**Kick-off: six-axis industrial robot arm for handling work**

Our cell builders need a floor-mounted, jointed robot arm to load machines and move parts between stations. They now buy these arms in, and wait for them. We plan 400 a year at a middle price: a dependable production tool, not a premium one.

**What it must do**
- Carry 6 kg at the tool face, with the load's centre up to 100 mm ahead of the face and 50 mm off its axis.
- Reach 1,436 mm from the base's axis to the wrist centre.
- Swing at least 300° about its base, and bend the wrist at least 100° either way.
- Turn at 150°/s or more on the three main axes and 350°/s or more on the wrist axes.
- Repeat a position within ±0.1 mm.
- Hold its pose when power fails, and know its position when power returns.
- Stop mechanically on each main axis if control is lost at full load, speed and reach.

**Where it works**
- Indoors, beside machine tools, with oil mist and splashes: IP54.
- It is craned into cells, so it may weigh 200 kg at most.

**What it must fit**
- Our floor plates: four M16 bolts on a 350 mm square, and two 12 mm pins on one diagonal, each 149 mm from both centre lines.
- Grippers to ISO 9409-1-50-4-M6.
- The existing control cabinet: 220 V AC, 4,350 W of motor power in all, 24 V for auxiliaries, and one size 24 B heavy-duty connector at the back of the base.

**Who makes it**
We have general machining, sheet-metal, welding and assembly shops. Foundries, forges, moulders, gear makers, platers, heat treaters and the usual drive and component suppliers are within reach.

Please come back with a layout, the drive sizing, and an honest list of what remains to be tested.

## Design

## What 6 kg at full stretch asks of the joints

The worst static case is the arm level and straight. I budget 14 kg for the lower arm, 14 for the elbow with its motors, 8 for the forearm and 3 for the wrist. All are estimates, to be weighed.

- J2: (14 × 0.30 + 14 × 0.69 + 8 × 1.09 + 3 × 1.29 + 6 × 1.49) × 9.81 = 347 N m.
- J3: the same sum from the elbow gives 120 N m.
- J4 and J5, wrist bent square: 6 × 9.81 × 0.22 = 13 N m, with the wrist about 14.
- J6: 6 × 9.81 × 0.05 = 3 N m.
- J1 lifts nothing, but turns about 50 kg m².

## Link lengths

J2 stands 160 mm ahead of J1, the lower arm is 610 long, and the wrist centre lies 650 along and 145 above J3. So the reach is 160 + 610 + √(650² + 145²) = 1,436 mm. Near-equal links let the arm fold back close to its base.

## Where the weight, motors and cables go

| Question | Chosen | Alternative | Why it loses |
|---|---|---|---|
| Arm's weight at J2 | A reducer rated 412 N m carries it | Counterweight | 347 N m at 0.25 m needs 141 kg; the whole arm may weigh 200 |
| J1 cables | Up through a hollow reducer, motor beside it | Motor on the axis, cables outside | 340° round a 200 mm radius is 1.2 m of cable to pay out |
| J6 motor | In the wrist body | In the forearm, with bevel gears | The 0.65 kg motor costs only 8 N m at J2; bevels add backlash |
| J4 drive | Spur pair to a hollow reducer | Motor in line | The J5 and J6 cables would have to wrap round the elbow |
| Links that J2 lifts | Aluminium castings | Iron castings | Some 25 kg more at about 0.6 m is 150 N m; J2 has 65 to spare |

## Six drives within 4,350 W

The motors are 1,500, 1,500, 750, 400, 100 and 100 W: 4,350 W in all. Rated torque is motor torque × ratio × 0.8 for cycloidal reducers or 0.7 for strain wave, unless the reducer limits it.

| Axis | Ratio | Needs, N m | Rated / peak, N m | Brake holds, N m | Speed |
|---|---|---|---|---|---|
| J1 | 102 | acceleration | 390 / 1,170 | – | 199°/s |
| J2 | 164 | 347 | 412 / 1,029 | 8 × 164 = 1,312 | 174°/s |
| J3 | 137 | 120 | 245 / 612 | 3.2 × 137 = 438 | 199°/s |
| J4 | 92 | 14 | 39 / 92 | 1.4 × 91.7 = 128 | 392°/s |
| J5 | 85 | 14 | 19 / 43 | 0.32 × 85 = 27 | 400°/s |
| J6 | 50 | 3 | 11 / 33 | 0.32 × 50 = 16 | 480°/s |

At J1, 1,170 N m on 50 kg m² gives 23 rad/s², so full speed comes in about 0.15 s before the rotor's own inertia is counted. J4 also turns its hollow unit's seals, which take 1.2 N m at the input.

Cycloidal and strain-wave units are chosen for low backlash. Their own bearings carry the links. The J5 wrist body also has a 40 × 52 × 7 bearing on its far side.

## Castings that are stiff before they are strong

The forearm tube is 88 mm across with a 7 mm wall. If it ran the full length, 59 N at 643 mm would bend it 59 × 643³ / (3 × 70,000 × 1.47 million) = 0.05 mm. Static stress at its root is about 2 MPa, so stiffness and a castable wall set the section.

The base's deck is 18 mm thick under the reducer and 10 mm outside it, with eight ribs that carry the tilting moment to the wall. J2's peak of 1,029 N m puts about 1,029 / (2 × 0.35) = 1.5 kN on each of two foot bolts. Even with the links' push at J2's height, that is little for M16, whose proof load in class 8.8 is 91 kN.

The M8 screws of the J2 and J3 outputs pull about 37 / (0.2 × 0.008) = 23 kN each. Under a bare head that is 335 MPa, too much for cast aluminium, so a 5 mm steel ring spreads it.

## Materials and processes at 400 a year

Patterns pay at this volume; die-casting tools for links this large would not.

| Pieces | Material | Process | What it asks of the shape |
|---|---|---|---|
| Base | Cast iron | Sand cast, milled | 1.2° draft, 3 mm stock on seats |
| Turntable | Ductile iron | Sand cast, milled | Cores for gear chamber and shoulder |
| Lower arm, elbow, forearm, wrist body | A356, heat-treated to T6 | Sand cast, milled | Cored cable ways, seats open to the cutter |
| Wrist covers | A356 | Sand cast, milled | One shape for both sides |
| Gears, pinion shaft | 16MnCr5 | Turned, hobbed, case-hardened, ground | Run-out for the hob |
| Tool flange, trunnion, J1 tube and stop pin | C45 | Turned | Round forms |
| Elbow cover, motor adapter, J4 tube and guard | 6061-T6 | Turned | Spigots |
| J4 stop | C45 | Milled from flat bar | A tooth on a flat foot |
| Conduit clamps | 6061-T6 | Sawn, drilled, tapped | Plain block |
| Pressure rings | S355 | Laser-cut | Flat |
| Connector plate, battery cover | DC01 | Laser-cut | Flat |
| Bottom plate; motor plate | DX51D; S235 | Laser-cut | Flat |
| Hub covers | Aluminium 1050 | Spun | Round cups |
| Gaskets | NBR | Die-cut | Flat |

Motors, reducers, bearings, seals, belt, buffers, fittings, connector and cells are bought.

## Six cables through five turning joints

One cable goes to each motor: two of 11 mm, one of 10 and three of 8. Together they make a 29 mm bundle in the J1 tube's 39 mm bore, where they take the twist. Four go on through a conduit into the hollow lower arm. Free lengths of 340 mm at the shoulder, and 350 and 430 at the elbow, span the whole range, but bend to a 44 mm radius, 4.4 times the 10 mm cable. The cable's maker must allow that, or the loops must grow. The J5 and J6 cables lie side by side, 16.4 mm wide, in J4's 21 mm bore. Each moving stretch is gripped at both ends, except J5's cable, which still needs a clip in the forearm.

## Losing power, and losing control

Every motor has a spring-applied brake and an absolute encoder. Two lithium cells behind a four-screw cover keep the count.

A steel pin with a polyurethane bush meets a rib on the base about a degree past J1's range. At full stretch it takes ½ × 50 × 3.47² = 300 J, and the rotor's own energy on top. The pin is meant to bend before lug or rib breaks. J2 and J3 land on polyurethane buffers with some 165 and 50 J, before rotors and gravity. J4 has a bare steel stop, so its drive is held to 92 N m.

## Building and servicing it

1. Fit the J1 reducer under the turntable, lower both into the base and screw up from below.
2. Add the J1 motor and stop, the J2 reducer, then the lower arm with its conduit clamps already inside, and last the J2 motor.
3. Build the elbow on the bench and screw it to the arm.
4. Build the wrist into the fork and screw the forearm to J4.
5. Thread each cable from its motor to the base with its contacts loose, click these into the connector, and close the covers.

The J5 motor's plate is slotted to tighten the belt. J1 to J3 have grease plugs. Three M10 threads take eye bolts to lift the arm.

## Check against the brief

| Target | Verdict |
|---|---|
| 6 kg, offset load | Met on static torque at every axis; tightest are J5 (14 of 19 N m) and J2 (347 of 412). The reducers' tilting ratings and life are to be confirmed |
| Reach 1,436 mm | Met |
| Swing 300°, wrist ±100° | Met: 340° and ±120° |
| 150 and 350°/s | To be tested; calculated lowest are 174 and 392. The motors of J1, J2, J3 and J5 reach 3,400, 4,760, 4,540 and 5,690 rpm, to be cleared with their maker |
| ±0.1 mm | To be tested |
| Hold pose, keep position | Met: each brake exceeds its load; cells back the encoders, for a time to be worked out from their standby current |
| Main-axis stops | To be tested, once the loads on pin, buffers and reducers are calculated |
| IP54 | To be tested; water can enter the 3 mm gap under the table, and leaves by two drains. Outside motors must be bought to IP54 |
| 200 kg | About 160 kg estimated; to be weighed |
| Floor plate, tool face, cabinet | Met in size: 350 mm square, pins at 149 mm; 50 mm circle, four M6; 220 V, 4,350 W, one 24 B. The pin holes need a position tolerance, the connector the cabinet's contact layout |
| Middle price | Not costed; drives and castings must be quoted |

Weak spots still open:
- J4's motor turns at 5,990 rpm at full speed, against a limit of 6,000. The 350°/s asked for takes 5,350, so its top speed should come down.
- After a hard run into J1's stop the pin is changed, and arm and reducers are inspected; the buyer is to be asked if that will do.
- J5 and J6 have no hard stops. J5 needs one, or a safety-rated limit, to protect J6's lead.
- The forearm's root screws stand behind the fork and need a ball-end bit, to be tried at their 6 N m.
- A new wrist cable must be threaded through the whole arm.

design.py (build123d, millimetres) builds the pieces and their assembly, and ends with product, the parts list, where each made piece names the folder of its shop programs. Its other words: bodies: what moves as one, the first standing still; joins: how the copies of a body hold; joints: a tree, each at 0 in the pose drawn; couples: gears, screws, belts and cables; cables: drawn only; order: each copy with the way it comes from, and how far; show: about six seconds of the product at work; stands: false if it is held, hung or bolted down; mounted: what a wall, door or bench holds; yearly: how many are made in a year; spec: the ratings, loads, sizes and flows of such a product; drives: what moves each axis; tools: tool points with their payload; unit: two parts of one bought reducer or screw; tolerances: datums, sizes and fits that matter, by piece. Part 1 of 4:

FILE: design.py
"""Six-axis floor-mounted industrial robot arm: 6 kg payload, 1,436 mm reach to the wrist centre."""
import math
from functools import cache
from typing import NamedTuple

from build123d import *
from build123d.topology import topo_explore_connected_faces


# ---------------------------------------------------------------- axes
SHOULDER_X, SHOULDER_Z = 160, 410  # J2 from J1 and the floor
ARM_LENGTH = 610  # J2 to J3
ELBOW_OFFSET = 145  # J3 to J4
FOREARM_LENGTH = 650  # J3 to the wrist centre, along J4
HAND_LENGTH = 115  # wrist centre to the tool flange
ARM_LEAN, FOREARM_DIP = 29.5, 10.5
J2_RANGE, J3_RANGE = (-80, 138), (-145, 75)  # forward from upright; down from square

# ---------------------------------------------------------------- shop sizes
DRAFT = 1.2  # of all sand castings
STOCK = 3  # on cast faces that are machined
LEAD = 0.5  # lead-in chamfer of seats and spigots
EDGE = 0.4  # break of the edges round milled faces
PLAY = 0.04  # off the diameter of a spigot
TIGHT = 0.012  # on the diameter: a bearing's ring that turns under the load is so tight, the other so loose
PITCH = {3: 0.5, 4: 0.7, 5: 0.8, 6: 1, 8: 1.25, 10: 1.5, 12: 1.75, 16: 1.5, 25: 1.5, 32: 1.5}
CLEARANCE = {3: 3.4, 4: 4.5, 5: 5.5, 6: 6.6, 8: 9, 10: 11, 12: 13.5}
CAP_HEAD = {3: (5.5, 2.5), 4: (7, 3), 5: (8.5, 4), 6: (10, 5), 8: (13, 6), 10: (16, 8), 12: (18, 10)}  # ISO 4762: head, key
BUTTON_HEAD = {4: (7.6, 2.2, 2.5), 5: (9.5, 2.75, 3), 8: (14, 4.4, 5), 10: (17.5, 5.5, 6)}  # ISO 7380: head, height, key
DRILL_POINT = 140
MARK_W = 5  # of the zero slots
SQUEEZE = 0.8  # fitted height of an O-ring or gasket over its free one


# ---------------------------------------------------------------- faces; z points out of the metal
def top(z, x=0, y=0):
    return Plane((x, y, z), (1, 0, 0), (0, 0, 1))


def under(z, x=0, y=0):
    return Plane((x, y, z), (1, 0, 0), (0, 0, -1))


def near(y, x=0, z=0):
    return Plane((x, y, z), (1, 0, 0), (0, -1, 0))


def far(y, x=0, z=0):
    return Plane((x, y, z), (1, 0, 0), (0, 1, 0))


def front(x, y=0, z=0):
    return Plane((x, y, z), (0, 1, 0), (1, 0, 0))


def back(x, y=0, z=0):
    return Plane((x, y, z), (0, 1, 0), (-1, 0, 0))


def swung(face, angle):
    """The face, turned about its normal."""
    return Plane(face.location * Rot(0, 0, angle))


def facing(face, gap, frame):
    """The face that looks at this one across a gap, as seen from a frame."""
    return Plane(frame.inverse() * face.location * Pos(0, 0, gap) * Rot(180, 0, 0))


def polar(radius, angle):
    return radius * math.cos(math.radians(angle)), radius * math.sin(math.radians(angle))


def circle_of(pcd, count, start=None):
    """Evenly spaced spots, half a pitch off the x axis unless a start is given."""
    return [polar(pcd / 2, (180 / count if start is None else start) + 360 * k / count) for k in range(count)]


def corners(w, h):
    return [(u * w / 2, v * h / 2) for u in (-1, 1) for v in (-1, 1)]


def outline(points):
    """A face through corners (u, v) or (u, v, radius)."""
    clockwise = sum(a[0] * b[1] - a[1] * b[0] for a, b in zip(points, [*points[1:], points[0]])) < 0
    face = Face(Wire.make_polygon([p[:2] for p in (points[::-1] if clockwise else points)]))
    for u, v, radius in (p for p in points if len(p) == 3):
        face = face.fillet_2d(radius, [face.vertices().sort_by_distance((u, v, 0))[0]])
    return face


def oblong(u0, u1, v0, v1, radius):
    return outline([(u0, v0, radius), (u1, v0, radius), (u1, v1, radius), (u0, v1, radius)])


def half_section(profile):
    """A sketch of (radius, height) corners."""
    return Plane.XZ.location * outline(profile)


def turned(profile, face=Plane.XY):
    """A half section, revolved about the face's normal."""
    return face.location * Solid.revolve(half_section(profile), 360, Axis.Z)


def rod(d, low, high, face=Plane.XY):
    return Solid.make_cylinder(d / 2, high - low, face.offset(low))


def boss(d, low, high, face):
    """A cast round, d across at low, with draft."""
    return Solid.make_cone(d / 2, d / 2 - (high - low) * math.tan(math.radians(DRAFT)), high - low, face.offset(low))


def prism(shape, low, high, face=Plane.XY):
    return face.location * Pos(0, 0, low) * Solid.extrude(shape, (0, 0, high - low))


def pad(shape, low, high, face=Plane.XY, draft=DRAFT):
    """A cast prism with draft."""
    return face.location * Pos(0, 0, low) * Solid.extrude_taper(shape, (0, 0, high - low), draft)


def slab(x0, x1, y0, y1, z0, z1):
    return Solid.make_box(x1 - x0, y1 - y0, z1 - z0, Plane((x0, y0, z0)))


# ---------------------------------------------------------------- machined features of the castings
class Flat(NamedTuple):
    """A face milled flat over w x h; land: the part of w beyond which both ends are bevelled."""
    face: Plane
    w: float
    h: float
    stock: float = STOCK + 1
    land: float = 0

    def solids(self):
        bevels = [outline([(way * self.land / 2, 0), (way * (self.land / 2 + self.stock), 0), (way * (self.land / 2 + self.stock), -self.stock)]) for way in (-1, 1) if self.land]
        cuts = [slab(-self.w / 2, self.w / 2, -self.h / 2, self.h / 2, 0, self.stock), *(prism(bevel, -self.h / 2, self.h / 2, near(0)) for bevel in bevels)]
        return [self.face.location * cut for cut in cuts]


class Seat(NamedTuple):
    """A round seat with a flat floor; cored: the hole that is there before. One with a lead-in is a fit."""
    face: Plane
    d: float
    depth: float
    cored: float = 0
    lead: float = LEAD

    def solids(self):
        r = self.d / 2
        mouth = [(r, -self.lead), (r + self.lead, 0)] if self.lead else [(r, 0)]
        return [turned([(0, -self.depth), (r, -self.depth), *mouth, (0, 0)], self.face)]


class Pocket(NamedTuple):
    face: Plane
    shape: Face
    depth: float
    tool: float = 12

    def solids(self):
        return [prism(self.shape, -self.depth, 0, self.face)]


class Underside(NamedTuple):
    """The back of a flange that is depth thick, faced from outside by a disc cutter down to the diameter inner."""
    face: Plane
    d: float
    inner: float
    depth: float
    width: float = STOCK + 1

    def solids(self):
        return [rod(self.d, -self.depth - self.width, -self.depth, self.face) - rod(self.inner, -self.depth - self.width, -self.depth, self.face)]


class Holes(NamedTuple):
    """Drilled holes; thread: the depth that is tapped to d; fit: the depth that is reamed to d; sink: the break of the mouth."""
    face: Plane
    spots: list
    d: float
    depth: float
    thread: float = 0
    fit: float = 0
    flat: bool = False
    sink: float = 0

    @property
    def drill(self):
        return round(self.d - PITCH[self.d] + 0.01, 1) if self.thread else self.d - 0.2 if self.fit else self.d

    def solids(self):
        r, full = self.drill / 2, self.thread or self.fit
        point = 0 if self.flat or self.drill > 25 else r / math.tan(math.radians(DRILL_POINT / 2))
        mouth = [(r, -full), (self.d / 2, -full)] if full else []
        mouth += [(self.d / 2, -self.sink)] if self.sink else []
        hole = turned([(0, -self.depth - point), (r, -self.depth), *mouth, (self.d / 2 + self.sink, 0), (0, 0)])
        return [self.face.location * Pos(*spot) * hole for spot in self.spots]


class Rim(NamedTuple):
    """The square edges round a face and its larger openings, broken by a chamfer mill."""
    face: Plane
    outside: bool = True

    def lands(self, part):
        return [land for land in part.faces().filter_by(GeomType.PLANE) if land.normal_at().dot(self.face.z_dir) > 0.9999 and self.face.contains(land.center(), 0.001)]

    def edges(self, part):
        up, found = self.face.z_dir, []
        for land in self.lands(part):
            square = lambda edge: abs(neighbour(part, land, edge).normal_at(edge @ 0.5).dot(up)) < 0.5 and not part.is_inside(edge @ 0.5 + up * 0.2, 0.1)
            found += [edge for wire in land.inner_wires() if wire.length > 35 and all(map(square, wire.edges())) for edge in wire.edges()]
            found += filter(square, land.outer_wire().edges()) if self.outside else []
        return found


class Lip(NamedTuple):
    """The edge where a round seat breaks through a sloping skin, broken by a chamfer mill."""
    face: Plane
    d: float

    def edges(self, part):
        on_wall = lambda point: abs(math.hypot(point.X, point.Y) - self.d / 2) < 0.02 and point.Z > 0
        return [edge for edge in part.edges().filter_by(GeomType.BSPLINE) if edge.length > self.d / 4 and all(on_wall(self.face.to_local_coords(edge @ t)) for t in (0.2, 0.5, 0.8))]


def neighbour(part, face, edge):
    """The face on the other side of an edge."""
    return next(other for other in map(Face, topo_explore_connected_faces(edge, part)) if not other.is_same(face))


def tapped(face, spots, size, thread):
    return Holes(face, spots, size, thread + math.ceil(3 * PITCH[size]), thread=thread)


def clear(face, spots, size, depth):
    return Holes(face, spots, CLEARANCE[size], depth + 1)


def reamed(face, spots, d, depth):
    return Holes(face, spots, d, depth + 1.5, fit=depth)


def spot_face(face, d, stock=STOCK + 1, cored=0):
    return Seat(face.offset(stock), d, stock, cored, 0)


def side_face(face, d, plane):
    """A face for something d across, cut from the plane down with the side of an end mill."""
    depth = -plane.to_local_coords(face.origin).Z
    return Pocket(Plane(face.origin + plane.z_dir * depth, face.z_dir, plane.z_dir), oblong(0, 16, -d / 2 - 7, d / 2 + 7, 6.5), depth + d / 2 + 0.5)


def zero_slot(face, start, end, depth):
    """Along the face's x. With the axis at its zero, a key lies in the slots of both links."""
    return Pocket(face, oblong(start, end, -MARK_W / 2, MARK_W / 2, 2.4), depth, 4)


def machine(cuts):
    """Takes the features off the part that is being built."""
    for cut in cuts:
        if isinstance(cut, (Rim, Lip)):
            chamfer(cut.edges(solid()), EDGE)
        else:
            add(cut.solids(), mode=Mode.SUBTRACT)


def edges_near(part, *points):
    return [part.edges().sort_by(lambda edge: edge.distance_to(point))[0] for point in points]


def gear_face(module, teeth, backlash, addendum=1, shift=0):
    """An involute wheel, 20 degrees, with a tooth on the x axis."""
    pitch = module * teeth / 2
    base, root, tip = pitch * math.cos(math.radians(20)), pitch + (shift - 1.25) * module, pitch + (shift + addendum) * module
    involute = lambda r: math.tan(math.acos(min(base / r, 1))) - math.acos(min(base / r, 1))
    half = lambda r: math.degrees(((math.pi / 2 + 2 * shift * math.tan(math.radians(20))) * module - backlash) / (2 * pitch) + involute(pitch) - involute(r))
    radii = [max(base, root) + (tip - max(base, root)) * t for t in (0, 0.15, 0.4, 0.7, 1)]
    edges = []
    for k in range(teeth):
        mid, step = 360 * k / teeth, 360 / teeth
        for side in (-1, 1):
            edges.append(Edge.make_spline([Vector(polar(r, mid + side * half(r))) for r in radii]))
            if base > root:
                edges.append(Edge.make_line(polar(root, mid + side * half(root)), polar(base, mid + side * half(root))))
        edges.append(Edge.make_three_point_arc(polar(tip, mid - half(tip)), polar(tip, mid), polar(tip, mid + half(tip))))
        edges.append(Edge.make_three_point_arc(polar(root, mid + half(root)), polar(root, mid + step / 2), polar(root, mid + step - half(root))))
    return Face(Wire(edges))


# ---------------------------------------------------------------- sizes of the bought drives
class Reducer(NamedTuple):
    """Its flange seats on z = 0, with the body in a bore below; the output face looks up."""
    name: str
    ratio: float
    grams: tuple  # case, output, input
    od: float
    flange: float
    case_screws: tuple  # circle, count, thread
    body: tuple  # diameter, depth
    nose: tuple  # diameter, height
    output: tuple  # diameter, height
    output_screws: tuple  # circle, count, thread
    pilot: float  # of the output, PILOT_H high
    dowel: float
    hub: tuple  # the input: diameter, lower end, upper end
    bore: float = 0
    hub_screws: tuple = ()  # circle, count, thread
    sun: tuple = ()  # the input gear that it takes: module, teeth, shift

    @property
    def case_spots(self):
        return circle_of(*self.case_screws[:2])

    @property
    def output_spots(self):
        return circle_of(*self.output_screws[:2])

    @property
    def dowel_spot(self):
        return [(self.output_screws[0] / 2, 0)]


class Motor(NamedTuple):
    """Its flange seats on z = 0, the shaft points down, the sockets stand on +x."""
    name: str
    grams: float
    frame: float
    length: float
    encoder: tuple  # diameter, length
    flange: float
    screws: tuple  # circle, count, thread
    spigot: tuple  # diameter, height
    shaft: tuple  # diameter, length
    key: tuple  # width, height over the shaft, length
    end_thread: float
    socket: tuple  # from the flange, length, width, height
    waist: float = 0  # the body is so much slimmer than the flange

    @property
    def spots(self):
        return circle_of(*self.screws[:2], 45)

    @property
    def shoulder(self):
        return self.spigot[1] + 1

    @property
    def keyway(self):
        """From the axis to the floor of the keyway in a hub."""
        return self.shaft[0] / 2 + self.key[1] + 0.2

    @property
    def recess(self):
        return self.spigot[1] + RING_ROOM


PILOT_H, SMALL_CORD, LARGE_CORD = 3, 2, 3
RING_ROOM = SQUEEZE * SMALL_CORD
R1 = Reducer("hollow cycloidal reducer 50, 32 to 1, 490 N m, bore 48", 32, (5400, 8100, 1200), 222, 18, (204, 8, 10), (182, 19), (182, 44), (150, 51), (120, 12, 8), 90, 8, (66, -33, 30), 48, (92, 6, 5))
R2 = Reducer("cycloidal reducer 42, 164 to 1, 412 N m", 1 + 40 * 53 / 13, (2400, 3300, 400), 160, 18, (145, 16, 6), (130, 30), (130, 29), (110, 32), (88, 12, 8), 60, 6, (40, -44, 14), sun=(1, 13, 0.4))  # 40 pins, 53 teeth on each crankshaft
R3 = Reducer("cycloidal reducer 25, 137 to 1, 245 N m", 1 + 40 * 51 / 15, (1500, 2100, 200), 133, 14, (123, 16, 5), (110, 18), (110, 23), (88, 26), (66, 8, 8), 44, 6, (36, -18, 12), sun=(0.8, 15, 0.3))  # 40 pins, 51 teeth on each crankshaft
R4 = Reducer("strain wave reducer, hollow unit 32, 50 to 1, 76 N m, bore 26", 50, (950, 1850, 200), 145, 8, (134, 12, 5), (108, 25), (122, 13), (116, 17), (104, 12, 5), 76, 5, (38, -31, 10), 26, (32, 6, 3))
R5 = Reducer("strain wave reducer, flat unit 17, 80 to 1, 22 N m", 80, (290, 260, 30), 80, 6, (72, 8, 4), (62, 3), (62, 15), (50, 22), (34, 8, 4), 0, 3, (18, -3, 8))
R6 = Reducer("strain wave reducer, unit 17, 50 to 1, 16 N m", 50, (420, 220, 50), 79, 6, (71, 8, 4), (48, 6), (62, 29), (44, 32), (23, 6, 4), 12, 3, (20, -14, 12))
M1 = Motor("AC servo motor 130 frame, 220 V 1.5 kW 4.8 N m, with 24 V brake 8 N m and 23-bit absolute encoder", 7800, 130, 140, (80, 34), 12, (145, 4, 8), (110, 6), (22, 55), (8, 3, 36), 6, (22, 40, 40, 26))
M2 = Motor("AC servo motor 100 frame, 220 V 1.5 kW 4.8 N m, with 24 V brake 8 N m and 23-bit absolute encoder", 6200, 100, 200, (76, 20), 10, (115, 4, 8), (95, 3), (19, 34), (6, 2.5, 22), 5, (42, 74, 48, 70), 16)
M3 = Motor("AC servo motor 80 frame, 220 V 750 W 2.4 N m, with 24 V brake 3.2 N m and 23-bit absolute encoder", 3000, 80, 112, (68, 22), 8, (90, 4, 5), (70, 3), (19, 34), (6, 2.5, 22), 5, (12, 28, 28, 22))
M4 = Motor("AC servo motor 58 frame, 220 V 400 W 1.27 N m, 6000 rpm at most, with 24 V brake 1.4 N m and 23-bit absolute encoder", 2000, 58, 158, (44, 5), 6, (63, 4, 4), (40, 2.5), (9, 20), (3, 1.2, 12), 0, (52, 20, 14, 10), 6)
M5 = Motor("AC servo motor 40 frame, 220 V 100 W 0.32 N m, with 24 V brake 0.32 N m and 23-bit absolute encoder", 650, 40, 80, (38, 20), 5, (46, 2, 4), (30, 2.5), (8, 25), (3, 1.2, 9), 0, (66, 14, 14, 8))
M6 = M5._replace(name=f"{M5.name}, with a flying lead", socket=(74, 6, 12, 8))


# ================================================================ base
FOOT, FOOT_T, FOOT_CLIP = 410, 20, 28
FOOT_BOLTS, FOOT_HOLE, FOOT_SPOT, FOOT_SINK = 350, 18, 38, 2  # for M16
FOOT_DOWELS = [(-149, -149), (149, 149)]  # 12 H7, for the floor plate's pins
FOOT_JACKS = corners(216, 376)
DRUM_R, DRUM_TOP, DRUM_WALL = 192, 256, 8
BOX_X, BOX_W, BOX_TOP = -265, 210, 178
BOX_LAND = 202  # of the connector face, between its bevels
BOX_Z = (FOOT_T + BOX_TOP) / 2
BOX_SPOTS = [*corners(186, 136), (0, 68), (0, -68)]
J1_SEAT = 175
DECK_TOP = J1_SEAT - R1.output[1]
DECK_UNDER = DECK_TOP - 18
FLOOR_D, FLOOR_OPENING, FLOOR_DEPTH, FLOOR_SPOTS = 360, 326, 8, circle_of(344, 8)
TUBE_D, TUBE_BORE, TUBE_SPOTS = 45, 39, circle_of(60, 4)
TUBE_GROOVE, HARNESS_CLIP_SPOT = 50, (60, 210)  # radius and angle
DECK_RIBS, DECK_RIB_W, DECK_RIB_UNDER, DECK_RING = 8, 10, 64, (76, 86)  # carry the tilting moment to the wall
DECK_FALL, DECK_DRAIN, DECK_DRAIN_ANGLES = 4, 10, (90, 135)  # water that gets in under the table runs out on the far side
STOP_R, STOP_RIB_TOP, STOP_RIB_BLEND = 208, 250, 8
STOP_RIB = [(BOX_TOP - 5, -242, 84), (224, -229, 35), (STOP_RIB_TOP, -222, 34)]  # z, back, width: it flares under the path of the pin
SLOPE = math.tan(math.radians(DRAFT))
EARTH_SEAT, EARTH_SINK = 16, 2.2  # milled flat for the earth screw and its cable lug, kept free of paint
EARTH = near(EARTH_SINK - BOX_W / 2, -240, FOOT_T + 20)


@cache
def base_body():
    a, b, high = FOOT / 2, FOOT / 2 - FOOT_CLIP, DRUM_TOP + STOCK
    foot = outline([(*p, 8) for p in [(a, -b), (a, b), (b, a), (-b, a), (-a, b), (-a, -b), (-b, -a), (b, -a)]])
    with BuildPart() as base:
        add(pad(foot, -FOOT_T, STOCK, under(0)))
        add(turned([(0, 10), (DRUM_R + 6, 10), (DRUM_R + 6, FOOT_T), (DRUM_R, FOOT_T, 4), (DRUM_R - (high - FOOT_T) * SLOPE, high), (0, high)]))
        box = pad(oblong(BOX_X - STOCK - 2, -100, -BOX_W / 2, BOX_W / 2, 6), FOOT_T, BOX_TOP)
        add(box.fillet(4, box.faces().sort_by(Axis.Z)[-1].edges()))
        loft([Pos(0, 0, z) * oblong(x, -170, -w / 2, w / 2, 5) for z, x, w in STOP_RIB], ruled=True)  # fixed stop of J1
        roots = [(DRUM_WALL - DRUM_R, way * (w0 + w1) / 4, (z0 + z1) / 2) for (z0, _, w0), (z1, _, w1) in zip(STOP_RIB, STOP_RIB[1:]) for way in (-1, 1)]
        fillet(edges_near(base.part, *roots), STOP_RIB_BLEND)
    return base.part


@cache
def base_rooms():
    """Under the deck with the way to the connector box, and over the deck."""
    inner = lambda z: DRUM_R - DRUM_WALL - (z - FOOT_T) * SLOPE
    low, high = DECK_UNDER + 3, DECK_TOP - 5
    with BuildPart() as lower:
        add(turned([(0, -10), (FLOOR_OPENING / 2, -10), (FLOOR_OPENING / 2, FOOT_T), (inner(FOOT_T), FOOT_T + 4, 6), (inner(low), low - DECK_FALL, 10), (84, low), (78, DECK_UNDER - STOCK), (0, DECK_UNDER - STOCK)]))
        add(prism(oblong(-82, 82, BOX_Z - 60, BOX_Z + 60, 10), -10, 20, front(BOX_X)))
        add(prism(oblong(-93, 93, 30, 169, 8), 17, 68, front(BOX_X)))
        add(prism(oblong(-60, 60, 34, 94, 14), 60, 120, front(BOX_X)))
        add(turned([(DECK_RING[0], DECK_RIB_UNDER, 3), (DECK_RING[1], DECK_RIB_UNDER, 3), (DECK_RING[1], DECK_TOP), (DECK_RING[0], DECK_TOP)]), mode=Mode.SUBTRACT)
        with PolarLocations(0, DECK_RIBS, 180 / DECK_RIBS):
            add(prism(oblong(-DECK_RIB_W / 2, DECK_RIB_W / 2, DECK_RIB_UNDER + 1, DECK_TOP, 3), sum(DECK_RING) / 2, DRUM_R, front(0)), mode=Mode.SUBTRACT)
    with BuildPart() as upper:
        add(turned([(0, DECK_TOP + STOCK), (80, DECK_TOP + STOCK), (88, high), (inner(high), high - DECK_FALL, 10), (inner(DRUM_TOP + 10), DRUM_TOP + 10), (0, DRUM_TOP + 10)]))
    return lower.part, upper.part


JACK_HOLES, SOLE = Holes(top(FOOT_T), FOOT_JACKS, 8, FOOT_T + STOCK + 1, sink=LEAD), Flat(under(0), FOOT + 2, FOOT + 2)
SOLE_RIMS = [Rim(under(0)), Rim(under(FOOT_T))]
BOX_FACE = Flat(back(BOX_X, 0, BOX_Z), BOX_W + 4, BOX_TOP - FOOT_T + 4, STOCK + 3, BOX_LAND)
SIDE_HOLES = [tapped(BOX_FACE.face, BOX_SPOTS, 5, 11), tapped(EARTH, [(0, 0)], 8, 14),
              *[Holes(Plane(Rot(0, 0, angle) * front(DRUM_R, 0, DECK_TOP - 5 - DECK_FALL + DECK_DRAIN / 2).location), [(0, 0)], DECK_DRAIN, 24) for angle in DECK_DRAIN_ANGLES]]
BASE_CUTS = [
    JACK_HOLES, SOLE, BOX_FACE, side_face(EARTH, EARTH_SEAT, under(FOOT_T)), *SIDE_HOLES,
    Seat(under(-STOCK), FLOOR_D + 1, FLOOR_DEPTH + STOCK, FLOOR_OPENING, 0),
    spot_face(under(DECK_UNDER), 146, STOCK),
    Seat(under(DECK_UNDER), TUBE_GROOVE, RING_ROOM, lead=0),
    clear(under(DECK_UNDER), R1.output_spots, 8, DECK_TOP - DECK_UNDER + STOCK),
    Holes(under(-STOCK), corners(FOOT_BOLTS, FOOT_BOLTS), FOOT_HOLE, FOOT_T + STOCK + 1),
    reamed(under(-STOCK), [(x, -y) for x, y in FOOT_DOWELS], 12, FOOT_T + STOCK + 1),
    tapped(under(FLOOR_DEPTH), FLOOR_SPOTS, 4, 8),
    tapped(under(DECK_UNDER), TUBE_SPOTS, 4, 8),
    tapped(under(DECK_UNDER), [polar(HARNESS_CLIP_SPOT[0], -HARNESS_CLIP_SPOT[1])], 5, 10),
    Flat(top(DRUM_TOP), 2 * DRUM_R, 2 * DRUM_R),
    spot_face(top(DECK_TOP), 176),
    Seat(top(DECK_TOP), R1.pilot, PILOT_H + RING_ROOM),
    Seat(top(DECK_TOP - PILOT_H - RING_ROOM), TUBE_D, DECK_TOP - DECK_UNDER - PILOT_H - RING_ROOM),
    reamed(top(DECK_TOP), R1.dowel_spot, R1.dowel, 10),
    *[Seat(top(FOOT_T, *p), FOOT_SPOT, FOOT_SINK, lead=0) for p in corners(FOOT_BOLTS, FOOT_BOLTS)],
    zero_slot(top(STOP_RIB_TOP), -STOP_R - 4, 2 - DRUM_R, 3),
    *SOLE_RIMS, Rim(under(FLOOR_DEPTH), outside=False), Rim(top(DRUM_TOP)), *[Rim(top(z), outside=False) for z in (FOOT_T, FOOT_T - FOOT_SINK, STOP_RIB_TOP)],
]


def make_base():
    with BuildPart() as base:
        add(base_body())
        add(base_rooms(), mode=Mode.SUBTRACT)
        machine(BASE_CUTS)
    return base.part


# ================================================================ turntable
TABLE_R, TABLE_UNDER, TABLE_TOP = 196, 259, 270
LUG_R, LUG_TOP = 27, 280
SHOULDER_R, SHOULDER_NEAR, SHOULDER_FAR = 90, -12, 84
PEDESTAL_WALL, PEDESTAL_FRONT = 16, 124
J1_MODULE, J1_TEETH, J1_PINION_TEETH, J1_MOTOR_ANGLE = 1.5, 96, 30, 120
J1_MOTOR = top(285, *polar(J1_MODULE * (J1_TEETH + J1_PINION_TEETH) / 2, J1_MOTOR_ANGLE))
J1_RECESS, J1_PINION_ROOM = 2, 58
J1_GEAR_Z, J1_GEAR_W = J1_SEAT - R1.hub[1] - J1_RECESS, 16
J1_BEARING, J1_SEAL = (60, 78, 10), (TUBE_D, 62, 8)
J1_BEARING_Z = J1_GEAR_Z + J1_GEAR_W + 4
J1_SEAL_Z = J1_BEARING_Z + J1_BEARING[2] + 2
TUNNEL_FLOOR = J1_SEAL_Z + J1_SEAL[2] + 4
RIDGE_TOP, RIDGE_SLOPE = 319, 37  # the cable tunnel; its front leans so far back
GLAND, MOTOR_GLAND = (Plane((-5, y, 288), (0, 1, 0), Vector(1, 0, math.tan(math.radians(RIDGE_SLOPE)))) for y in (-138, -100))  # to the arm; to the J1 and J2 motors
GLAND_THREAD = 32
WINDOW = (78, 291, 28)  # x, z and size of the cable way through the pedestal
J1_PLUGS = [(19, -69), (42, 46)]  # grease and vent
TOOLING_SPOTS = [(-172, -24), (112, 118), (40, 165)]  # hold it for milling, and are plugged
EYE_THREAD, EYE_SEAT = 18.5, 28  # for three eye bolts DIN 580 M10, round the centre of gravity
EYES = [top(SHOULDER_Z + SHOULDER_R + 2, SHOULDER_X, 12), top(TABLE_TOP - 2, -144, -66), top(TABLE_TOP - 2, -144, 66)]
STOP_SHANK, STOP_SINK = 20, 1  # of the stop pin of J1, in its lug
J2_SEAT, J2_MOTOR = near(SHOULDER_NEAR, SHOULDER_X, SHOULDER_Z), far(SHOULDER_FAR, SHOULDER_X, SHOULDER_Z)
J2_PLUGS = [(0, -56), (56, 0)]  # vent and grease
J2_NECK, J2_GAUGE = 112, 64  # the cored hole behind the reducer's O-ring; the bore by which the motor's seat is centred
J2_BUFFER, J2_STOP_R, J2_STOP_Y, J2_OVERRUN = (40, 16), 106, -39, 0.5  # size and place of the arm's buffers, and how far past its range they meet
J2_ANVILS = [top(SHOULDER_Z + 11, SHOULDER_X - J2_STOP_R + 1, J2_STOP_Y), front(SHOULDER_X, J2_STOP_Y, SHOULDER_Z - J2_STOP_R)]  # backward and forward
ANVIL_NEAR, J2_MARK_ANGLE = -56, 70
RIB_LABEL, RIB_HOLE = near(SHOULDER_NEAR + 1, -96, 304), far(SHOULDER_NEAR + 1 + PEDESTAL_WALL, -64, 305)  # the hole is tapped through from behind, clear of the ridge


@cache
def turntable_body():
    x, z, gx, gz = SHOULDER_X, SHOULDER_Z, GLAND.origin.X, GLAND.origin.Z
    slope_x = lambda height: gx - (height - gz) * math.tan(math.radians(RIDGE_SLOPE))
    low, face_y = TABLE_TOP - 2, SHOULDER_NEAR + 1
    tangent = polar(SHOULDER_R - 1, 127)
    with BuildPart() as ridge:
        sections = [near(y).location * outline([(slope_x(low), low), (slope_x(high), high, 6), (rear, high, 20), (-165, low)])
                    for y, high, rear in ((-TABLE_R - 2, RIDGE_TOP + 2, -54), (face_y + 4, TABLE_TOP + 24, -80))]
        loft(sections, ruled=True)
        add(boss(2 * TABLE_R - 2, 0, 80, top(low)), mode=Mode.INTERSECT)
    with BuildPart() as anvils:
        rear, fore = (face.offset(2).origin for face in J2_ANVILS)
        add(prism(outline([(face_y + 4, rear.Z - 96), (ANVIL_NEAR, rear.Z - 30, 8), (ANVIL_NEAR, rear.Z), (face_y + 4, rear.Z)]), rear.X - 24, x - 70, front(0)))
        add(prism(outline([(112, 8), (112, -23, 3), (fore.X - 22, ANVIL_NEAR, 3), (fore.X, ANVIL_NEAR), (fore.X, 8, 3)]), low, z - 66))
        add([rod(2 * SHOULDER_R - 1, STOCK, 50, J2_SEAT), rod(2 * SHOULDER_R - 8, -1, STOCK, J2_SEAT)], mode=Mode.SUBTRACT)
    with BuildPart() as table:
        add(turned([(0, J1_SEAT - STOCK), (113, J1_SEAT - STOCK), (113, J1_SEAT + 28, 3), (90, J1_SEAT + 34, 6), (90, TABLE_UNDER, 10), (TABLE_R, TABLE_UNDER),
                    (TABLE_R - 0.3, TABLE_TOP, 2), (0, TABLE_TOP)]))
        add(rod(78, J1_SEAT + 20, TABLE_UNDER + 2, top(0, J1_MOTOR.origin.X, J1_MOTOR.origin.Y)))  # round the pinion
        add(pad(outline([(-44, 0), (-81, 66, 20), (-81, 161, 20), (3, 161, 10), (3, 0)]), -2, TABLE_UNDER - TUNNEL_FLOOR + 7, under(TABLE_UNDER)))  # under the tunnel
        add(ridge.part)
        add(turned([(0, low), (46, low), (34, TABLE_TOP + 14, 6), (0, TABLE_TOP + 14)]))  # over the cable tube
        add(pad(oblong(-68, 68, -68, 68, 10), low - J1_MOTOR.origin.Z, STOCK, J1_MOTOR))
        lug = outline([(165, -LUG_R - 8), (STOP_R + LUG_R, -LUG_R + 1, LUG_R - 3), (STOP_R + LUG_R, LUG_R - 1, LUG_R - 3), (165, LUG_R + 8)])
        add(pad(lug, TABLE_UNDER, LUG_TOP))
        add(prism(outline([(-120, low), (-118, 312, 10), (x + tangent[0], z + tangent[1]), (x, z), (x + 10, z - 80), (PEDESTAL_FRONT, z - 100, 20), (PEDESTAL_FRONT + 4, low)]),
                  -PEDESTAL_WALL, 0, near(face_y)))
        add(prism(outline([(54, low), (x - 84, z + 20), (x, z), (x + 10, z - 80), (PEDESTAL_FRONT, z - 100, 20), (PEDESTAL_FRONT + 4, low)]),
                  1, PEDESTAL_WALL, near(SHOULDER_FAR)))
        add(prism(outline([(PEDESTAL_FRONT - 12, low), (PEDESTAL_FRONT - 14, z - 60), (x + 10, z - 80), (PEDESTAL_FRONT, z - 100, 20), (PEDESTAL_FRONT + 4, low)]),
                  2, SHOULDER_FAR - face_y - 2, near(SHOULDER_FAR)))
        add(turned([(0, SHOULDER_NEAR - SHOULDER_FAR - STOCK), (SHOULDER_R, SHOULDER_NEAR - SHOULDER_FAR - STOCK, 9), (SHOULDER_R, STOCK, 3), (0, STOCK)], J2_SEAT))
        fillet(edges_near(table.part, *[(u, v, TABLE_TOP) for u, v in ((PEDESTAL_FRONT + 4, 36), (85, face_y), (91, SHOULDER_FAR))]), 5)
        add(anvils.part)
        add([boss(EYE_SEAT + 2, -8, 2, EYES[0]), *[boss(EYE_SEAT + 2, 0, 20, under(TABLE_UNDER + 2, face.origin.X, face.origin.Y)) for face in EYES[1:]]])
        add(prism(oblong(-16, 16, -8, 8, 2), -1, 1, RIB_LABEL), mode=Mode.SUBTRACT)
    return table.part


@cache
def turntable_rooms():
    """The gear chamber with the cable tunnel, and the shoulder's grease room."""
    ceiling = TABLE_TOP + 7
    with BuildPart() as chamber:
        add(turned([(0, J1_SEAT - 10), (88, J1_SEAT - 10), (88, J1_SEAT + 18), (78, J1_SEAT + 18), (78, J1_BEARING_Z, 3), (20, J1_BEARING_Z), (20, TUNNEL_FLOOR + 2), (0, TUNNEL_FLOOR + 2)]))
        add(prism(outline([(23, 20, 14), (-24, 20, 14), (-74, -70, 20), (-74, -150, 12), (-14, -150, 10), (-14, -62, 20), (23, -20, 14)]), TUNNEL_FLOOR, TABLE_TOP - 7))
        add(prism(outline([(22, 19, 14), (-23, 19, 14), (-73, -70, 20), (-73, -149, 12), (-15, -149, 10), (-15, -50, 20), (22, -19, 14)]), TUNNEL_FLOOR + 2, ceiling))
        add(prism(outline([(-68, TUNNEL_FLOOR + 4), (-68, 288, 6), (-27, 299, 6), (-4, 269, 4), (-4, TUNNEL_FLOOR + 4)]), 78, 154, near(0)))
        add(rod(J1_PINION_ROOM, J1_GEAR_Z - J1_MOTOR.origin.Z - 3, 10, J1_MOTOR))
    with BuildPart() as shoulder:
        add(turned([(0, 30), (J2_NECK / 2, 30), (J2_NECK / 2, -42), (62, -48), (62, -72, 3), (J2_GAUGE / 2 - STOCK, -72), (J2_GAUGE / 2 - STOCK, -125), (0, -125)], J2_SEAT))
    return chamber.part, shoulder.part


def reducer_seat(face, unit, thread, cored):
    """The bore for a reducer's body and its O-ring, and the threads for its flange."""
    return [Seat(face, unit.body[0], unit.body[1] + SQUEEZE * LARGE_CORD, cored, 0.8), tapped(face, unit.case_spots, unit.case_screws[2], thread)]


def motor_seat(face, motor, thread, cored=0):
    return [Seat(face, motor.spigot[0], motor.recess, cored), tapped(face, motor.spots, motor.screws[2], thread)]


TURNTABLE_JIG = [*[Holes(face, [(0, 0)], GLAND_THREAD, 20, thread=15) for face in (GLAND, MOTOR_GLAND)], tapped(GLAND, [(-31, -5)], 5, 6),
                 Holes(RIB_HOLE, [(0, 0)], 5, PEDESTAL_WALL + 4, thread=PEDESTAL_WALL + 2),
                 *[Holes(face, [(0, 0)], WINDOW[2], PEDESTAL_WALL + 1, sink=LEAD) for face in (near(SHOULDER_NEAR + 1, *WINDOW[:2]), far(SHOULDER_FAR - 1, *WINDOW[:2]))]]
TURNTABLE_CUTS = [
    Flat(under(J1_SEAT), 230, 230),
    *reducer_seat(under(J1_SEAT), R1, 19, 176),
    Seat(under(J1_BEARING_Z), J1_BEARING[1] + TIGHT, J1_BEARING[2], 40),
    Seat(under(J1_SEAL_Z - 2), 70, 1, 40, 0),
    Seat(under(J1_SEAL_Z - 1), J1_SEAL[1], J1_SEAL[2] + 1, 40),
    Seat(under(J1_SEAL_Z + J1_SEAL[2]), TUBE_D + 3, 6, 40, 0),
    Holes(under(TABLE_UNDER), [(x, -y) for x, y in TOOLING_SPOTS], 10, TABLE_TOP - TABLE_UNDER + 6, thread=TABLE_TOP - TABLE_UNDER + 3),
    Flat(J1_MOTOR, 138, 138),
    *motor_seat(J1_MOTOR, M1, 15, J1_PINION_ROOM),
    Pocket(top(TABLE_TOP + 3), oblong(-TABLE_R - 24, 5 - TABLE_R, -36, 36, 11), TABLE_TOP - TABLE_UNDER + 5, 20),  # where the gate was
    Holes(top(TABLE_TOP), J1_PLUGS, 10, TABLE_TOP - J1_BEARING_Z + 2, thread=12),
    zero_slot(top(TABLE_TOP), -TABLE_R, 10 - TABLE_R, TABLE_TOP - TABLE_UNDER + 1),
    *[spot_face(face, J2_BUFFER[0] + more, 2) for face, more in zip(J2_ANVILS, (2, 4))],
    *[cut for face, stock in zip(EYES, (2, 15, 2)) for cut in (spot_face(face, EYE_SEAT, stock), Holes(face, [(0, 0)], 10, EYE_THREAD + 2.5, thread=EYE_THREAD, sink=LEAD))],
    spot_face(J2_SEAT, R2.od + 6, STOCK, J2_NECK), Rim(J2_SEAT.offset(STOCK), outside=False),
    *reducer_seat(J2_SEAT, R2, 14, J2_NECK),
    Seat(J2_SEAT.offset(-72), J2_GAUGE, SHOULDER_FAR - SHOULDER_NEAR - 72 - M2.recess + 1, J2_GAUGE - 2 * STOCK),
    zero_slot(swung(J2_SEAT.offset(STOCK), J2_MARK_ANGLE), R2.od / 2, SHOULDER_R + 3, STOCK - 0.5),  # lower arm upright
    spot_face(J2_MOTOR, 2 * SHOULDER_R + 4, STOCK, J2_GAUGE),
    *motor_seat(J2_MOTOR, M2, 12, J2_GAUGE),
    Holes(J2_MOTOR, J2_PLUGS, 10, 26, thread=12),
    *TURNTABLE_JIG,
    Rim(under(J1_SEAT)), Rim(under(TABLE_UNDER)), Rim(J1_MOTOR), Rim(EYES[0].offset(2), outside=False), Rim(top(TABLE_TOP), outside=False), Lip(EYES[1], EYE_SEAT),
    Seat(under(TABLE_UNDER, STOP_R), 30, STOP_SINK, lead=0), reamed(under(TABLE_UNDER + STOP_SINK, STOP_R), [(0, 0)], STOP_SHANK, LUG_TOP - TABLE_UNDER),
]


def make_turntable():
    with BuildPart() as table:
        add(turntable_body())
        add(turntable_rooms(), mode=Mode.SUBTRACT)
        machine(TURNTABLE_CUTS)
    return table.part


# ================================================================ lower arm: origin on J2, z toward J3
ARM_ROWS = [(0, -80, 80), (110, -78, 71), (200, -80, 64), (300, -80, 55), (420, -71, 54), (530, -58, 56), (ARM_LENGTH, -56, 56)]  # z, back, front
ARM_INNER, ARM_PARTING, ARM_OUTER, ARM_WALL, ARM_BEVEL = -61, -67, -135, 8, 9
ARM_FACE = [(-90, -100), (0, -108), (70, -124), (126, ARM_OUTER), (514, ARM_OUTER), (570, -126), (ARM_LENGTH + 66, -108)]  # z, y of the outer face
ELBOW_NEAR, ELBOW_FAR = -8, 62
J2_FACE = far(SHOULDER_NEAR - R2.output[1])
J3_FACE = far(ELBOW_NEAR - R3.output[1], 0, ARM_LENGTH)
HUB_T, HUB_TOP, HUB_COVER_T = 20, -102, 1.5
J2_HUB, J3_HUB = near(J2_FACE.origin.Y - HUB_T), near(J3_FACE.origin.Y - HUB_T, 0, ARM_LENGTH)
J2_HUB_D, J3_HUB_D = 112, 88
MOUTHS = [((0, 0), 68, (4, 84), 40), ((0, ARM_LENGTH), 47, (-4, 552), 35)]  # two circles each
CLAMP_PADS = [near(ARM_OUTER - 2, -8, 139), near(ARM_OUTER - 2, -6, 501)]
CLAMP_SPOTS = [(-19, 0), (19, 0)]
LABELS = [near(ARM_OUTER, -12, 178), near(ARM_OUTER, -10, 466)]
J2_BUFFERS = [facing(anvil, J2_BUFFER[1], Pos(SHOULDER_X, 0, SHOULDER_Z) * Rot(0, end + way * J2_OVERRUN, 0)) for anvil, end, way in zip(J2_ANVILS, J2_RANGE, (-1, 1))]  # their seats, on a lug
J2_LUG = far(J2_STOP_Y + J2_BUFFER[0] / 2)
BUFFER_STUD = (8, 14)
J3_BUFFER, J3_STOP_Y, J3_OVERRUN, J3_MARK_ANGLE = (25, 25), -43, 2.5, 52  # as for J2
J3_BUFFERS = [back(32, J3_STOP_Y, 74 - ELBOW_OFFSET), Plane(Pos(0, 0, -ELBOW_OFFSET) * Rot(0, -20, 0) * under(J3_BUFFER[1], 83, J3_STOP_Y).location)]  # their seats on the elbow housing
J3_ANVILS = [facing(seat, J3_BUFFER[1], (Pos(0, 0, ARM_LENGTH) * Rot(0, end + way * J3_OVERRUN, 0) * Pos(0, 0, ELBOW_OFFSET)).inverse()) for seat, end, way in zip(J3_BUFFERS, J3_RANGE, (-1, 1))]  # the ends of a lug
HUB_PADS = [(swung(near(HUB_TOP - 2), -68), 64, 11, 24), (swung(near(-116, 0, ARM_LENGTH), 45), 50.5, 8, 12)]  # for pointer plates: face, radius, width, pitch of the two holes
DRAINS = [Holes(far(ARM_INNER), [(-25, -82), (-23, -102)], 8, ARM_WALL + 4, sink=LEAD), Holes(far(J3_FACE.origin.Y + STOCK), [(-22, -542), (14, -542)], 8, 42, sink=LEAD)]  # also hold it for milling


def arm_outline(y, inset):
    (z0, _, r0), (z1, _, r1) = ARM_ROWS[0], ARM_ROWS[-1]
    sides = [Edge.make_spline([Vector(row[k] + way * inset, y, row[0]) for row in ARM_ROWS], [Vector(0, 0, 1)] * 2) for k, way in ((1, 1), (2, -1))]
    ends = [Edge.make_three_point_arc((inset - r, y, z), (0, y, z + way * (r - inset)), (r - inset, y, z)) for z, r, way in ((z0, r0, -1), (z1, r1, 1))]
    return Wire([sides[0], ends[1], sides[1], ends[0]])


def arm_scoops(inset):
    """What the outer face loses toward each joint."""
    cuts = []
    for rows, end in ((ARM_FACE[3::-1], 0), (ARM_FACE[4:], 1)):
        points = [Vector(-100, y + inset, z) for z, y in rows]
        way = Vector(0, 0.1, 2 * end - 1)
        points[0] -= way * 2
        rim = [points[-1], Vector(-100, -160, points[-1].Z), Vector(-100, -160, points[0].Z), points[0]]
        cuts.append(Solid.extrude(Face(Wire([Edge.make_spline(points), *(Edge.make_line(a, b) for a, b in zip(rim, rim[1:]))])), (200, 0, 0)))
    return cuts


def teardrop(a, ra, b, rb):
    """The hull of two circles."""
    turn, open_ = math.degrees(math.atan2(b[1] - a[1], b[0] - a[0])), math.degrees(math.acos((ra - rb) / math.dist(a, b)))
    at = lambda centre, r, angle: Vector(centre) + Vector(polar(r, turn + angle))
    return Face(Wire([Edge.make_three_point_arc(at(a, ra, open_), at(a, ra, 180), at(a, ra, -open_)), Edge.make_line(at(a, ra, -open_), at(b, rb, -open_)),
                      Edge.make_three_point_arc(at(b, rb, -open_), at(b, rb, 0), at(b, rb, open_)), Edge.make_line(at(b, rb, open_), at(a, ra, open_))]))


def face_ends(face, half, stock, plane):
    """Where the cast face of a lug, seen edge-on in a plane, ends: nearer to the plane's origin, and farther."""
    way = face.z_dir.cross(plane.z_dir) * half
    return sorted((tuple(plane.to_local_coords(face.offset(stock).origin + way * side))[:2] for side in (-1, 1)), key=lambda p: math.hypot(*p))


def hub_pads():
    return [pad(oblong(r - w / 2, r + w / 2, -pitch / 2 - 5, pitch / 2 + 5, 2), -8, 0, face) for face, r, w, pitch in HUB_PADS]


@cache
def lower_arm_body():
    bevel = ARM_OUTER + ARM_BEVEL
    side = (ARM_PARTING - bevel) * SLOPE
    with BuildPart() as arm:
        add(Solid.make_loft([arm_outline(y, inset) for y, inset in ((ARM_INNER, 5), (ARM_PARTING, 0), (bevel, side), (ARM_OUTER, side + ARM_BEVEL))], ruled=True))
        add(arm_scoops(0), mode=Mode.SUBTRACT)
        for face, d in ((J2_FACE, 148), (J3_FACE, 109)):
            add(boss(d, ARM_PARTING - face.origin.Y, STOCK, face))
        (a, b), (c, d) = (face_ends(seat, J2_BUFFER[0] / 2 + 1, 2.5, J2_LUG) for seat in J2_BUFFERS)
        add(pad(outline([(*p, 3) for p in (a, b, d, c)]), ARM_PARTING - J2_LUG.origin.Y, STOCK, J2_LUG))
        add(pad(outline([(0, 0), (1.1 * a[0] + 2, 1.1 * a[1]), (1.1 * c[0] - 3, 1.1 * c[1] - 1)]), ARM_PARTING - J2_FACE.origin.Y, -2, J2_FACE))  # ties the lug to the hub
        (a, b), (c, d) = (face_ends(anvil, J3_BUFFER[0] / 2 + 1, 0.4, J3_FACE) for anvil in J3_ANVILS)
        add(pad(outline([(0, 0), a, (*b, 3), (0, 98, 60), (*d, 3), c]), ARM_PARTING - J3_FACE.origin.Y, STOCK, J3_FACE))
        add(hub_pads())
        for face in CLAMP_PADS:
            add(pad(oblong(-25, 25, -11, 11, 3), -4, 1.5, face))
        for face in LABELS:
            add(prism(oblong(-22, 22, -15, 15, 3), -1.2, 1, face), mode=Mode.SUBTRACT)
    return arm.part


@cache
def lower_arm_room():
    """The cable way, open at both joints."""
    with BuildPart() as room:
        add(Solid.make_loft([arm_outline(y, ARM_WALL + more) for y, more in ((ARM_INNER - ARM_WALL, 3), (-72, 0), (-122, 1), (ARM_OUTER + ARM_WALL, 7))], ruled=True))
        add(arm_scoops(ARM_WALL), mode=Mode.SUBTRACT)
        add(slab(-100, 100, -150, 0, 62, ARM_LENGTH - 46), mode=Mode.INTERSECT)
        for (a, ra, b, rb), hub, d in zip(MOUTHS, (J2_HUB, J3_HUB), (J2_HUB_D, J3_HUB_D)):
            add(prism(teardrop(a, ra, b, rb), -HUB_TOP, 145, near(0)))
            add(prism(teardrop(a, d / 2 - STOCK, b, rb - 2), ARM_WALL - ARM_INNER + 1, 120, near(0)))
            add(rod(d - 2 * STOCK - 2, STOCK, 40, hub))
        add(hub_pads(), mode=Mode.SUBTRACT)
        add(prism(oblong(-10, 90, 70, 140, 16), 60, ARM_WALL - ARM_INNER + 5, near(0)), mode=Mode.SUBTRACT)  # a thicker wall under the lug of J2
    return room.part


def output_seat(face, unit, through):
    """Takes a reducer's output: pilot, dowel and screw holes."""
    return [Seat(face, unit.pilot, PILOT_H + 0.5), reamed(face, unit.dowel_spot, unit.dowel, through + STOCK), clear(face, unit.output_spots, unit.output_screws[2], through + STOCK)]


LOWER_ARM_CUTS = [
    *DRAINS, spot_face(J2_FACE, 152), spot_face(J3_FACE, 114), spot_face(J2_LUG.shift_origin((36, J2_LUG.origin.Y, 100)), 92),
    *[cut for seat in J2_BUFFERS for cut in (side_face(seat, J2_BUFFER[0], J2_LUG), tapped(seat, [(0, 0)], BUFFER_STUD[0], BUFFER_STUD[1] + 2))],
    *output_seat(J2_FACE, R2, HUB_T), *output_seat(J3_FACE, R3, HUB_T), Rim(J2_FACE), Rim(J3_FACE),
    zero_slot(swung(J2_LUG, -J2_MARK_ANGLE), 78, 132, 3), zero_slot(swung(J3_FACE, -J3_MARK_ANGLE), 49, 60, 18),
    *[tapped(face, [(r, -pitch / 2), (r, pitch / 2)], 3, 5) for face, r, _, pitch in HUB_PADS],
    *[spot_face(hub, d, hub.origin.Y - HUB_TOP) for hub, d in ((J2_HUB, J2_HUB_D), (J3_HUB, J3_HUB_D))],
    *[Holes(hub, [(0, 0)], 8, HUB_T - 2, thread=14) for hub in (J2_HUB, J3_HUB)],
    *[cut for face in CLAMP_PADS for cut in (Flat(face, 54, 26, 2.5), clear(face, CLAMP_SPOTS, 5, ARM_WALL + 2))],
    Rim(J2_LUG), Rim(J3_FACE.offset(STOCK)), Rim(near(HUB_TOP)), Lip(J2_HUB, J2_HUB_D), Rim(CLAMP_PADS[0]),
]


def make_lower_arm():
    with BuildPart() as arm:
        add(lower_arm_body())
        add(lower_arm_room(), mode=Mode.SUBTRACT)
        machine(LOWER_ARM_CUTS)
    return arm.part


# ================================================================ elbow housing: origin on J4 over J3, x along the forearm
BARREL_R, BARREL_BACK, BARREL_FRONT, BARREL_WALL = 78, 32, 205, 6
ELBOW_R = 70
ELBOW_PADS, ELBOW_PAD_W, ELBOW_PAD_TOP = [(48, 64), (184, 202)], 74, 82
J3_SEAT, J3_MOTOR = near(ELBOW_NEAR, 0, -ELBOW_OFFSET), far(ELBOW_FAR, 0, -ELBOW_OFFSET)
J3_PLUGS = [(0, -46), (-46, 0)]  # vent and grease
WEB_NEAR, WEB_FAR = -22, 44
J3_NECK, J3_GAUGE = 92, 52  # as for J2
J3_BLOCK = near(-56, 0, -ELBOW_OFFSET)
J3_CLIP = front(ELBOW_R - 3, 44, -ELBOW_OFFSET)
FITTING = near(-89, 158)
J4_SEAT = front(BARREL_FRONT)
J4_MODULE, J4_TEETH, J4_PINION_TEETH, J4_MOTOR_ANGLE = 1, 44, 24, -30
J4_PINION = polar(J4_MODULE * (J4_TEETH + J4_PINION_TEETH) / 2, J4_MOTOR_ANGLE)
J4_GEAR_X, J4_GEAR_W = BARREL_FRONT + R4.hub[1], 12
J4_WALL = (141, 155)  # behind the gear chamber
J4_BEARING = (17, 30, 7)
J4_TUBE = (24, 21)

J4_GUARD = (25, 21, 24)  # round the pinion shaft: outside, bore, seat in the cover
J4_KEEPERS = [polar(19.5, J4_MOTOR_ANGLE + way * 110) for way in (-1, 1)]  # their washers hold the bearing in
REAR_X, REAR_SPIGOT, REAR_SPIGOT_H, REAR_SPOTS = 22, 100, 3, circle_of(119, 4, 22.5)
J4_MOTOR = Plane((REAR_X, *J4_PINION), (0, 0, -1), (-1, 0, 0))


@cache
def elbow_body():
    z, x0, x1 = -ELBOW_OFFSET, BARREL_BACK - STOCK, BARREL_FRONT + STOCK
    web = outline([(10, z + 40), (BARREL_BACK + 6, z + 60, 8), (BARREL_BACK + 6, -50), (185, -50), (185, -70), (86, -100, 60), (50, z - 44), (10, z - 30)])
    with BuildPart() as elbow:
        add(turned([(0, x0), (69, x0), (BARREL_R, 60, 50), (BARREL_R, 182, 60), (73, x1), (0, x1)], front(0)))
        add([pad(web, 0, -WEB_NEAR, near(0)), pad(web, 0, WEB_FAR, near(0)).mirror(Plane.XZ)])
        add([boss(2 * ELBOW_R, ELBOW_NEAR, STOCK, J3_SEAT), boss(2 * ELBOW_R, -ELBOW_FAR, STOCK, J3_MOTOR)])
        add(turned([(0, -30), (36, -30), (28, -14, 6), (27, 2), (0, 2)], FITTING))
        (a, b), (c, d) = (face_ends(seat, J3_BUFFER[0] / 2 + 2, STOCK, J3_BLOCK) for seat in J3_BUFFERS)
        add(pad(outline([(a[0], a[1] - 2), c, (*d, 3), (d[0] - 10, 100), (b[0], 100)]), J3_BLOCK.origin.Y, 0, J3_BLOCK))
        for a, b in ELBOW_PADS:
            block = outline([(a, 50), (b, 50), (b, ELBOW_PAD_TOP + 2), (a, ELBOW_PAD_TOP + 2)])
            half = pad(block, 0, ELBOW_PAD_W / 2, near(0))
            add([half, half.mirror(Plane.XZ)])
        fillet(edges_near(elbow.part, (122, WEB_FAR, -64), (122, WEB_NEAR, -75)), 6)
        fillet(edges_near(elbow.part, *[(FITTING.origin.X, -72, v) for v in (-30, 30)]), 5)
    return elbow.part


@cache
def elbow_rooms():
    """The cable room, the J4 gear chamber and the J3 grease room."""
    inner = BARREL_R - BARREL_WALL
    with BuildPart() as cables:
        add(turned([(0, BARREL_BACK - 10), (47, BARREL_BACK - 10), (47, BARREL_BACK + 18), (inner - 2, BARREL_BACK + 22, 5), (inner, 70), (inner, 174, 6), (57, 174, 6), (57, J4_WALL[0], 6), (0, J4_WALL[0])], front(0)))
    with BuildPart() as gears:
        add(turned([(0, J4_WALL[1] + STOCK), (47, J4_WALL[1] + STOCK, 3), (47, BARREL_FRONT + 10), (0, BARREL_FRONT + 10)], front(0)))
    with BuildPart() as grease:
        add(turned([(0, 16), (J3_NECK / 2, 16), (J3_NECK / 2, -28), (52, -34), (52, -52, 3), (J3_GAUGE / 2 - STOCK, -52), (J3_GAUGE / 2 - STOCK, -80), (0, -80)], J3_SEAT))
    return cables.part, gears.part, grease.part


ELBOW_JIG = [tapped(seat, [(0, 0)], BUFFER_STUD[0], BUFFER_STUD[1] + 2) for seat in J3_BUFFERS]
J4_CHAMBER = 100
ELBOW_CUTS = [
    spot_face(J3_SEAT, R3.od + 4, ELBOW_NEAR - J3_BLOCK.origin.Y + 1, J3_NECK),
    *reducer_seat(J3_SEAT, R3, 13, J3_NECK),
    Seat(J3_SEAT.offset(-52), J3_GAUGE, ELBOW_FAR - ELBOW_NEAR - 52 - M3.recess + 1, J3_GAUGE - 2 * STOCK),
    zero_slot(swung(J3_BLOCK, J3_MARK_ANGLE), R3.od / 2 - 1, 80, 8),  # forearm square to the lower arm
    spot_face(FITTING, 58, 3), Holes(FITTING, [(0, 0)], GLAND_THREAD, 22, thread=14, flat=True),
    spot_face(J3_BUFFERS[0], J3_BUFFER[0] + 3), side_face(J3_BUFFERS[1], J3_BUFFER[0], J3_BLOCK), *ELBOW_JIG,
    Pocket(J3_CLIP.offset(5), oblong(-9, 9, -22, 9, 5.5), 5, 10), tapped(J3_CLIP, [(0, 0)], 5, 10),
    spot_face(J3_MOTOR, 2 * ELBOW_R + 4, cored=J3_GAUGE),
    *motor_seat(J3_MOTOR, M3, 10, J3_GAUGE),
    Holes(J3_MOTOR, J3_PLUGS, 10, 20, thread=12),
    Flat(J4_SEAT, 156, 176),
    *reducer_seat(J4_SEAT, R4, 14, 94),
    Seat(J4_SEAT.offset(-R4.body[1] - SQUEEZE * LARGE_CORD), J4_CHAMBER, BARREL_FRONT - J4_WALL[1] - R4.body[1] - SQUEEZE * LARGE_CORD, lead=0),
    Seat(front(J4_WALL[1], *J4_PINION), J4_BEARING[1] + TIGHT, J4_BEARING[2]),
    Holes(front(J4_WALL[1] - J4_BEARING[2], *J4_PINION), [(0, 0)], J4_GUARD[0] + 1, 8, flat=True),
    tapped(front(J4_WALL[1], *J4_PINION), J4_KEEPERS, 4, 8.5),
    Seat(front(J4_WALL[1]), J4_TUBE[0], J4_WALL[1] - J4_WALL[0] + 1),
    spot_face(back(BARREL_BACK), 142, cored=94),
    Seat(back(BARREL_BACK), REAR_SPIGOT, REAR_SPIGOT_H + RING_ROOM, 94),
    tapped(back(BARREL_BACK), REAR_SPOTS, 5, 12),
    *[cut for a, b in ELBOW_PADS for cut in (Flat(top(ELBOW_PAD_TOP, (a + b) / 2), b - a + 4, ELBOW_PAD_W + 4, 3), tapped(top(ELBOW_PAD_TOP, (a + b) / 2), [(0, -30), (0, 30)], 6, 9))],
    zero_slot(top(ELBOW_PAD_TOP, ELBOW_PADS[1][1]), -4, 6, 6),
    *[Rim(face) for face in (J3_SEAT.offset(STOCK), J3_BLOCK, FITTING, J3_MOTOR, J4_SEAT, back(BARREL_BACK), top(ELBOW_PAD_TOP))],
]


def make_elbow_housing():
    with BuildPart() as elbow:
        add(elbow_body())
        add(elbow_rooms(), mode=Mode.SUBTRACT)
        machine(ELBOW_CUTS)
    return elbow.part


REAR_R, REAR_SINK = 69.5, 5.5
REAR_GLAND = back(REAR_X, -24, -26)
REAR_SPIGOT_R, REAR_END = (REAR_SPIGOT - 0.2) / 2, BARREL_BACK + REAR_SPIGOT_H  # with play, so that the motor lines up on the pinion shaft
REAR_PROFILE = [(0, REAR_X), (REAR_R, REAR_X, 3), (REAR_R, BARREL_BACK), (REAR_SPIGOT_R, BARREL_BACK), (REAR_SPIGOT_R, REAR_END - LEAD), (REAR_SPIGOT_R - LEAD, REAR_END), (0, REAR_END)]
REAR_CUTS = [
    Seat(J4_MOTOR, M4.spigot[0], M4.recess), reamed(J4_MOTOR.offset(-M4.recess), [(0, 0)], J4_GUARD[2], REAR_END - REAR_X - M4.recess + 1),
    tapped(J4_MOTOR, M4.spots, 4, 7.5),
    Holes(back(REAR_X), REAR_SPOTS, 9.5, REAR_SINK, flat=True), clear(back(REAR_X + REAR_SINK), REAR_SPOTS, 5, BARREL_BACK - REAR_X - REAR_SINK),
    Holes(REAR_GLAND, [(0, 0)], 16, 19, thread=16),
]


def make_elbow_cover():
    with BuildPart() as cover:
        add(turned(REAR_PROFILE, front(0)))
        machine(REAR_CUTS)
    return cover.part


# ================================================================ forearm: tube and fork in one casting, in the elbow's frame
ROOT_X, ROOT_R, ROOT_T = BARREL_FRONT + R4.output[1], 60, 10
TUBE_R, TUBE_WALL = 44, 7
ROOT_BLEND = 8  # the facing behind the flange runs out in it
TUBE_PADS, TUBE_PAD_L, TUBE_PAD_W, TUBE_PAD_TOP = (298, 349), 14, 52, 46
FLARE = [(405, 43.5, 43.5, 2), (425, 45, 45, 2.05), (450, 50, 48.5, 2.5), (475, 56.5, 52, 3.4), (500, 59, 54, 4.6), (525, 59, 54, 5), (546, 58, 51.5, 5)]  # x, half width, half height, fullness
FORK_R, FORK_W, FORK_BACK, FORK_CORNER = 53, 60, 474, 34
SLOT_W, CROTCH_X = 42, 548
BAY_R, BAY_FLOOR = 41, 51
COVER_SPOTS = [(x, z) for x in (510, 632) for z in (-47, 47)] + [(FOREARM_LENGTH + polar(47, a)[0], polar(47, a)[1]) for a in (-40, 40)]
BELT_PITCH, BELT_TEETH, BELT_W, J5_MOTOR_TEETH, J5_TEETH, BELT_CENTRES = 3, 120, 9, 30, 32, 133.5
J5_MOTOR_X = FOREARM_LENGTH - BELT_CENTRES
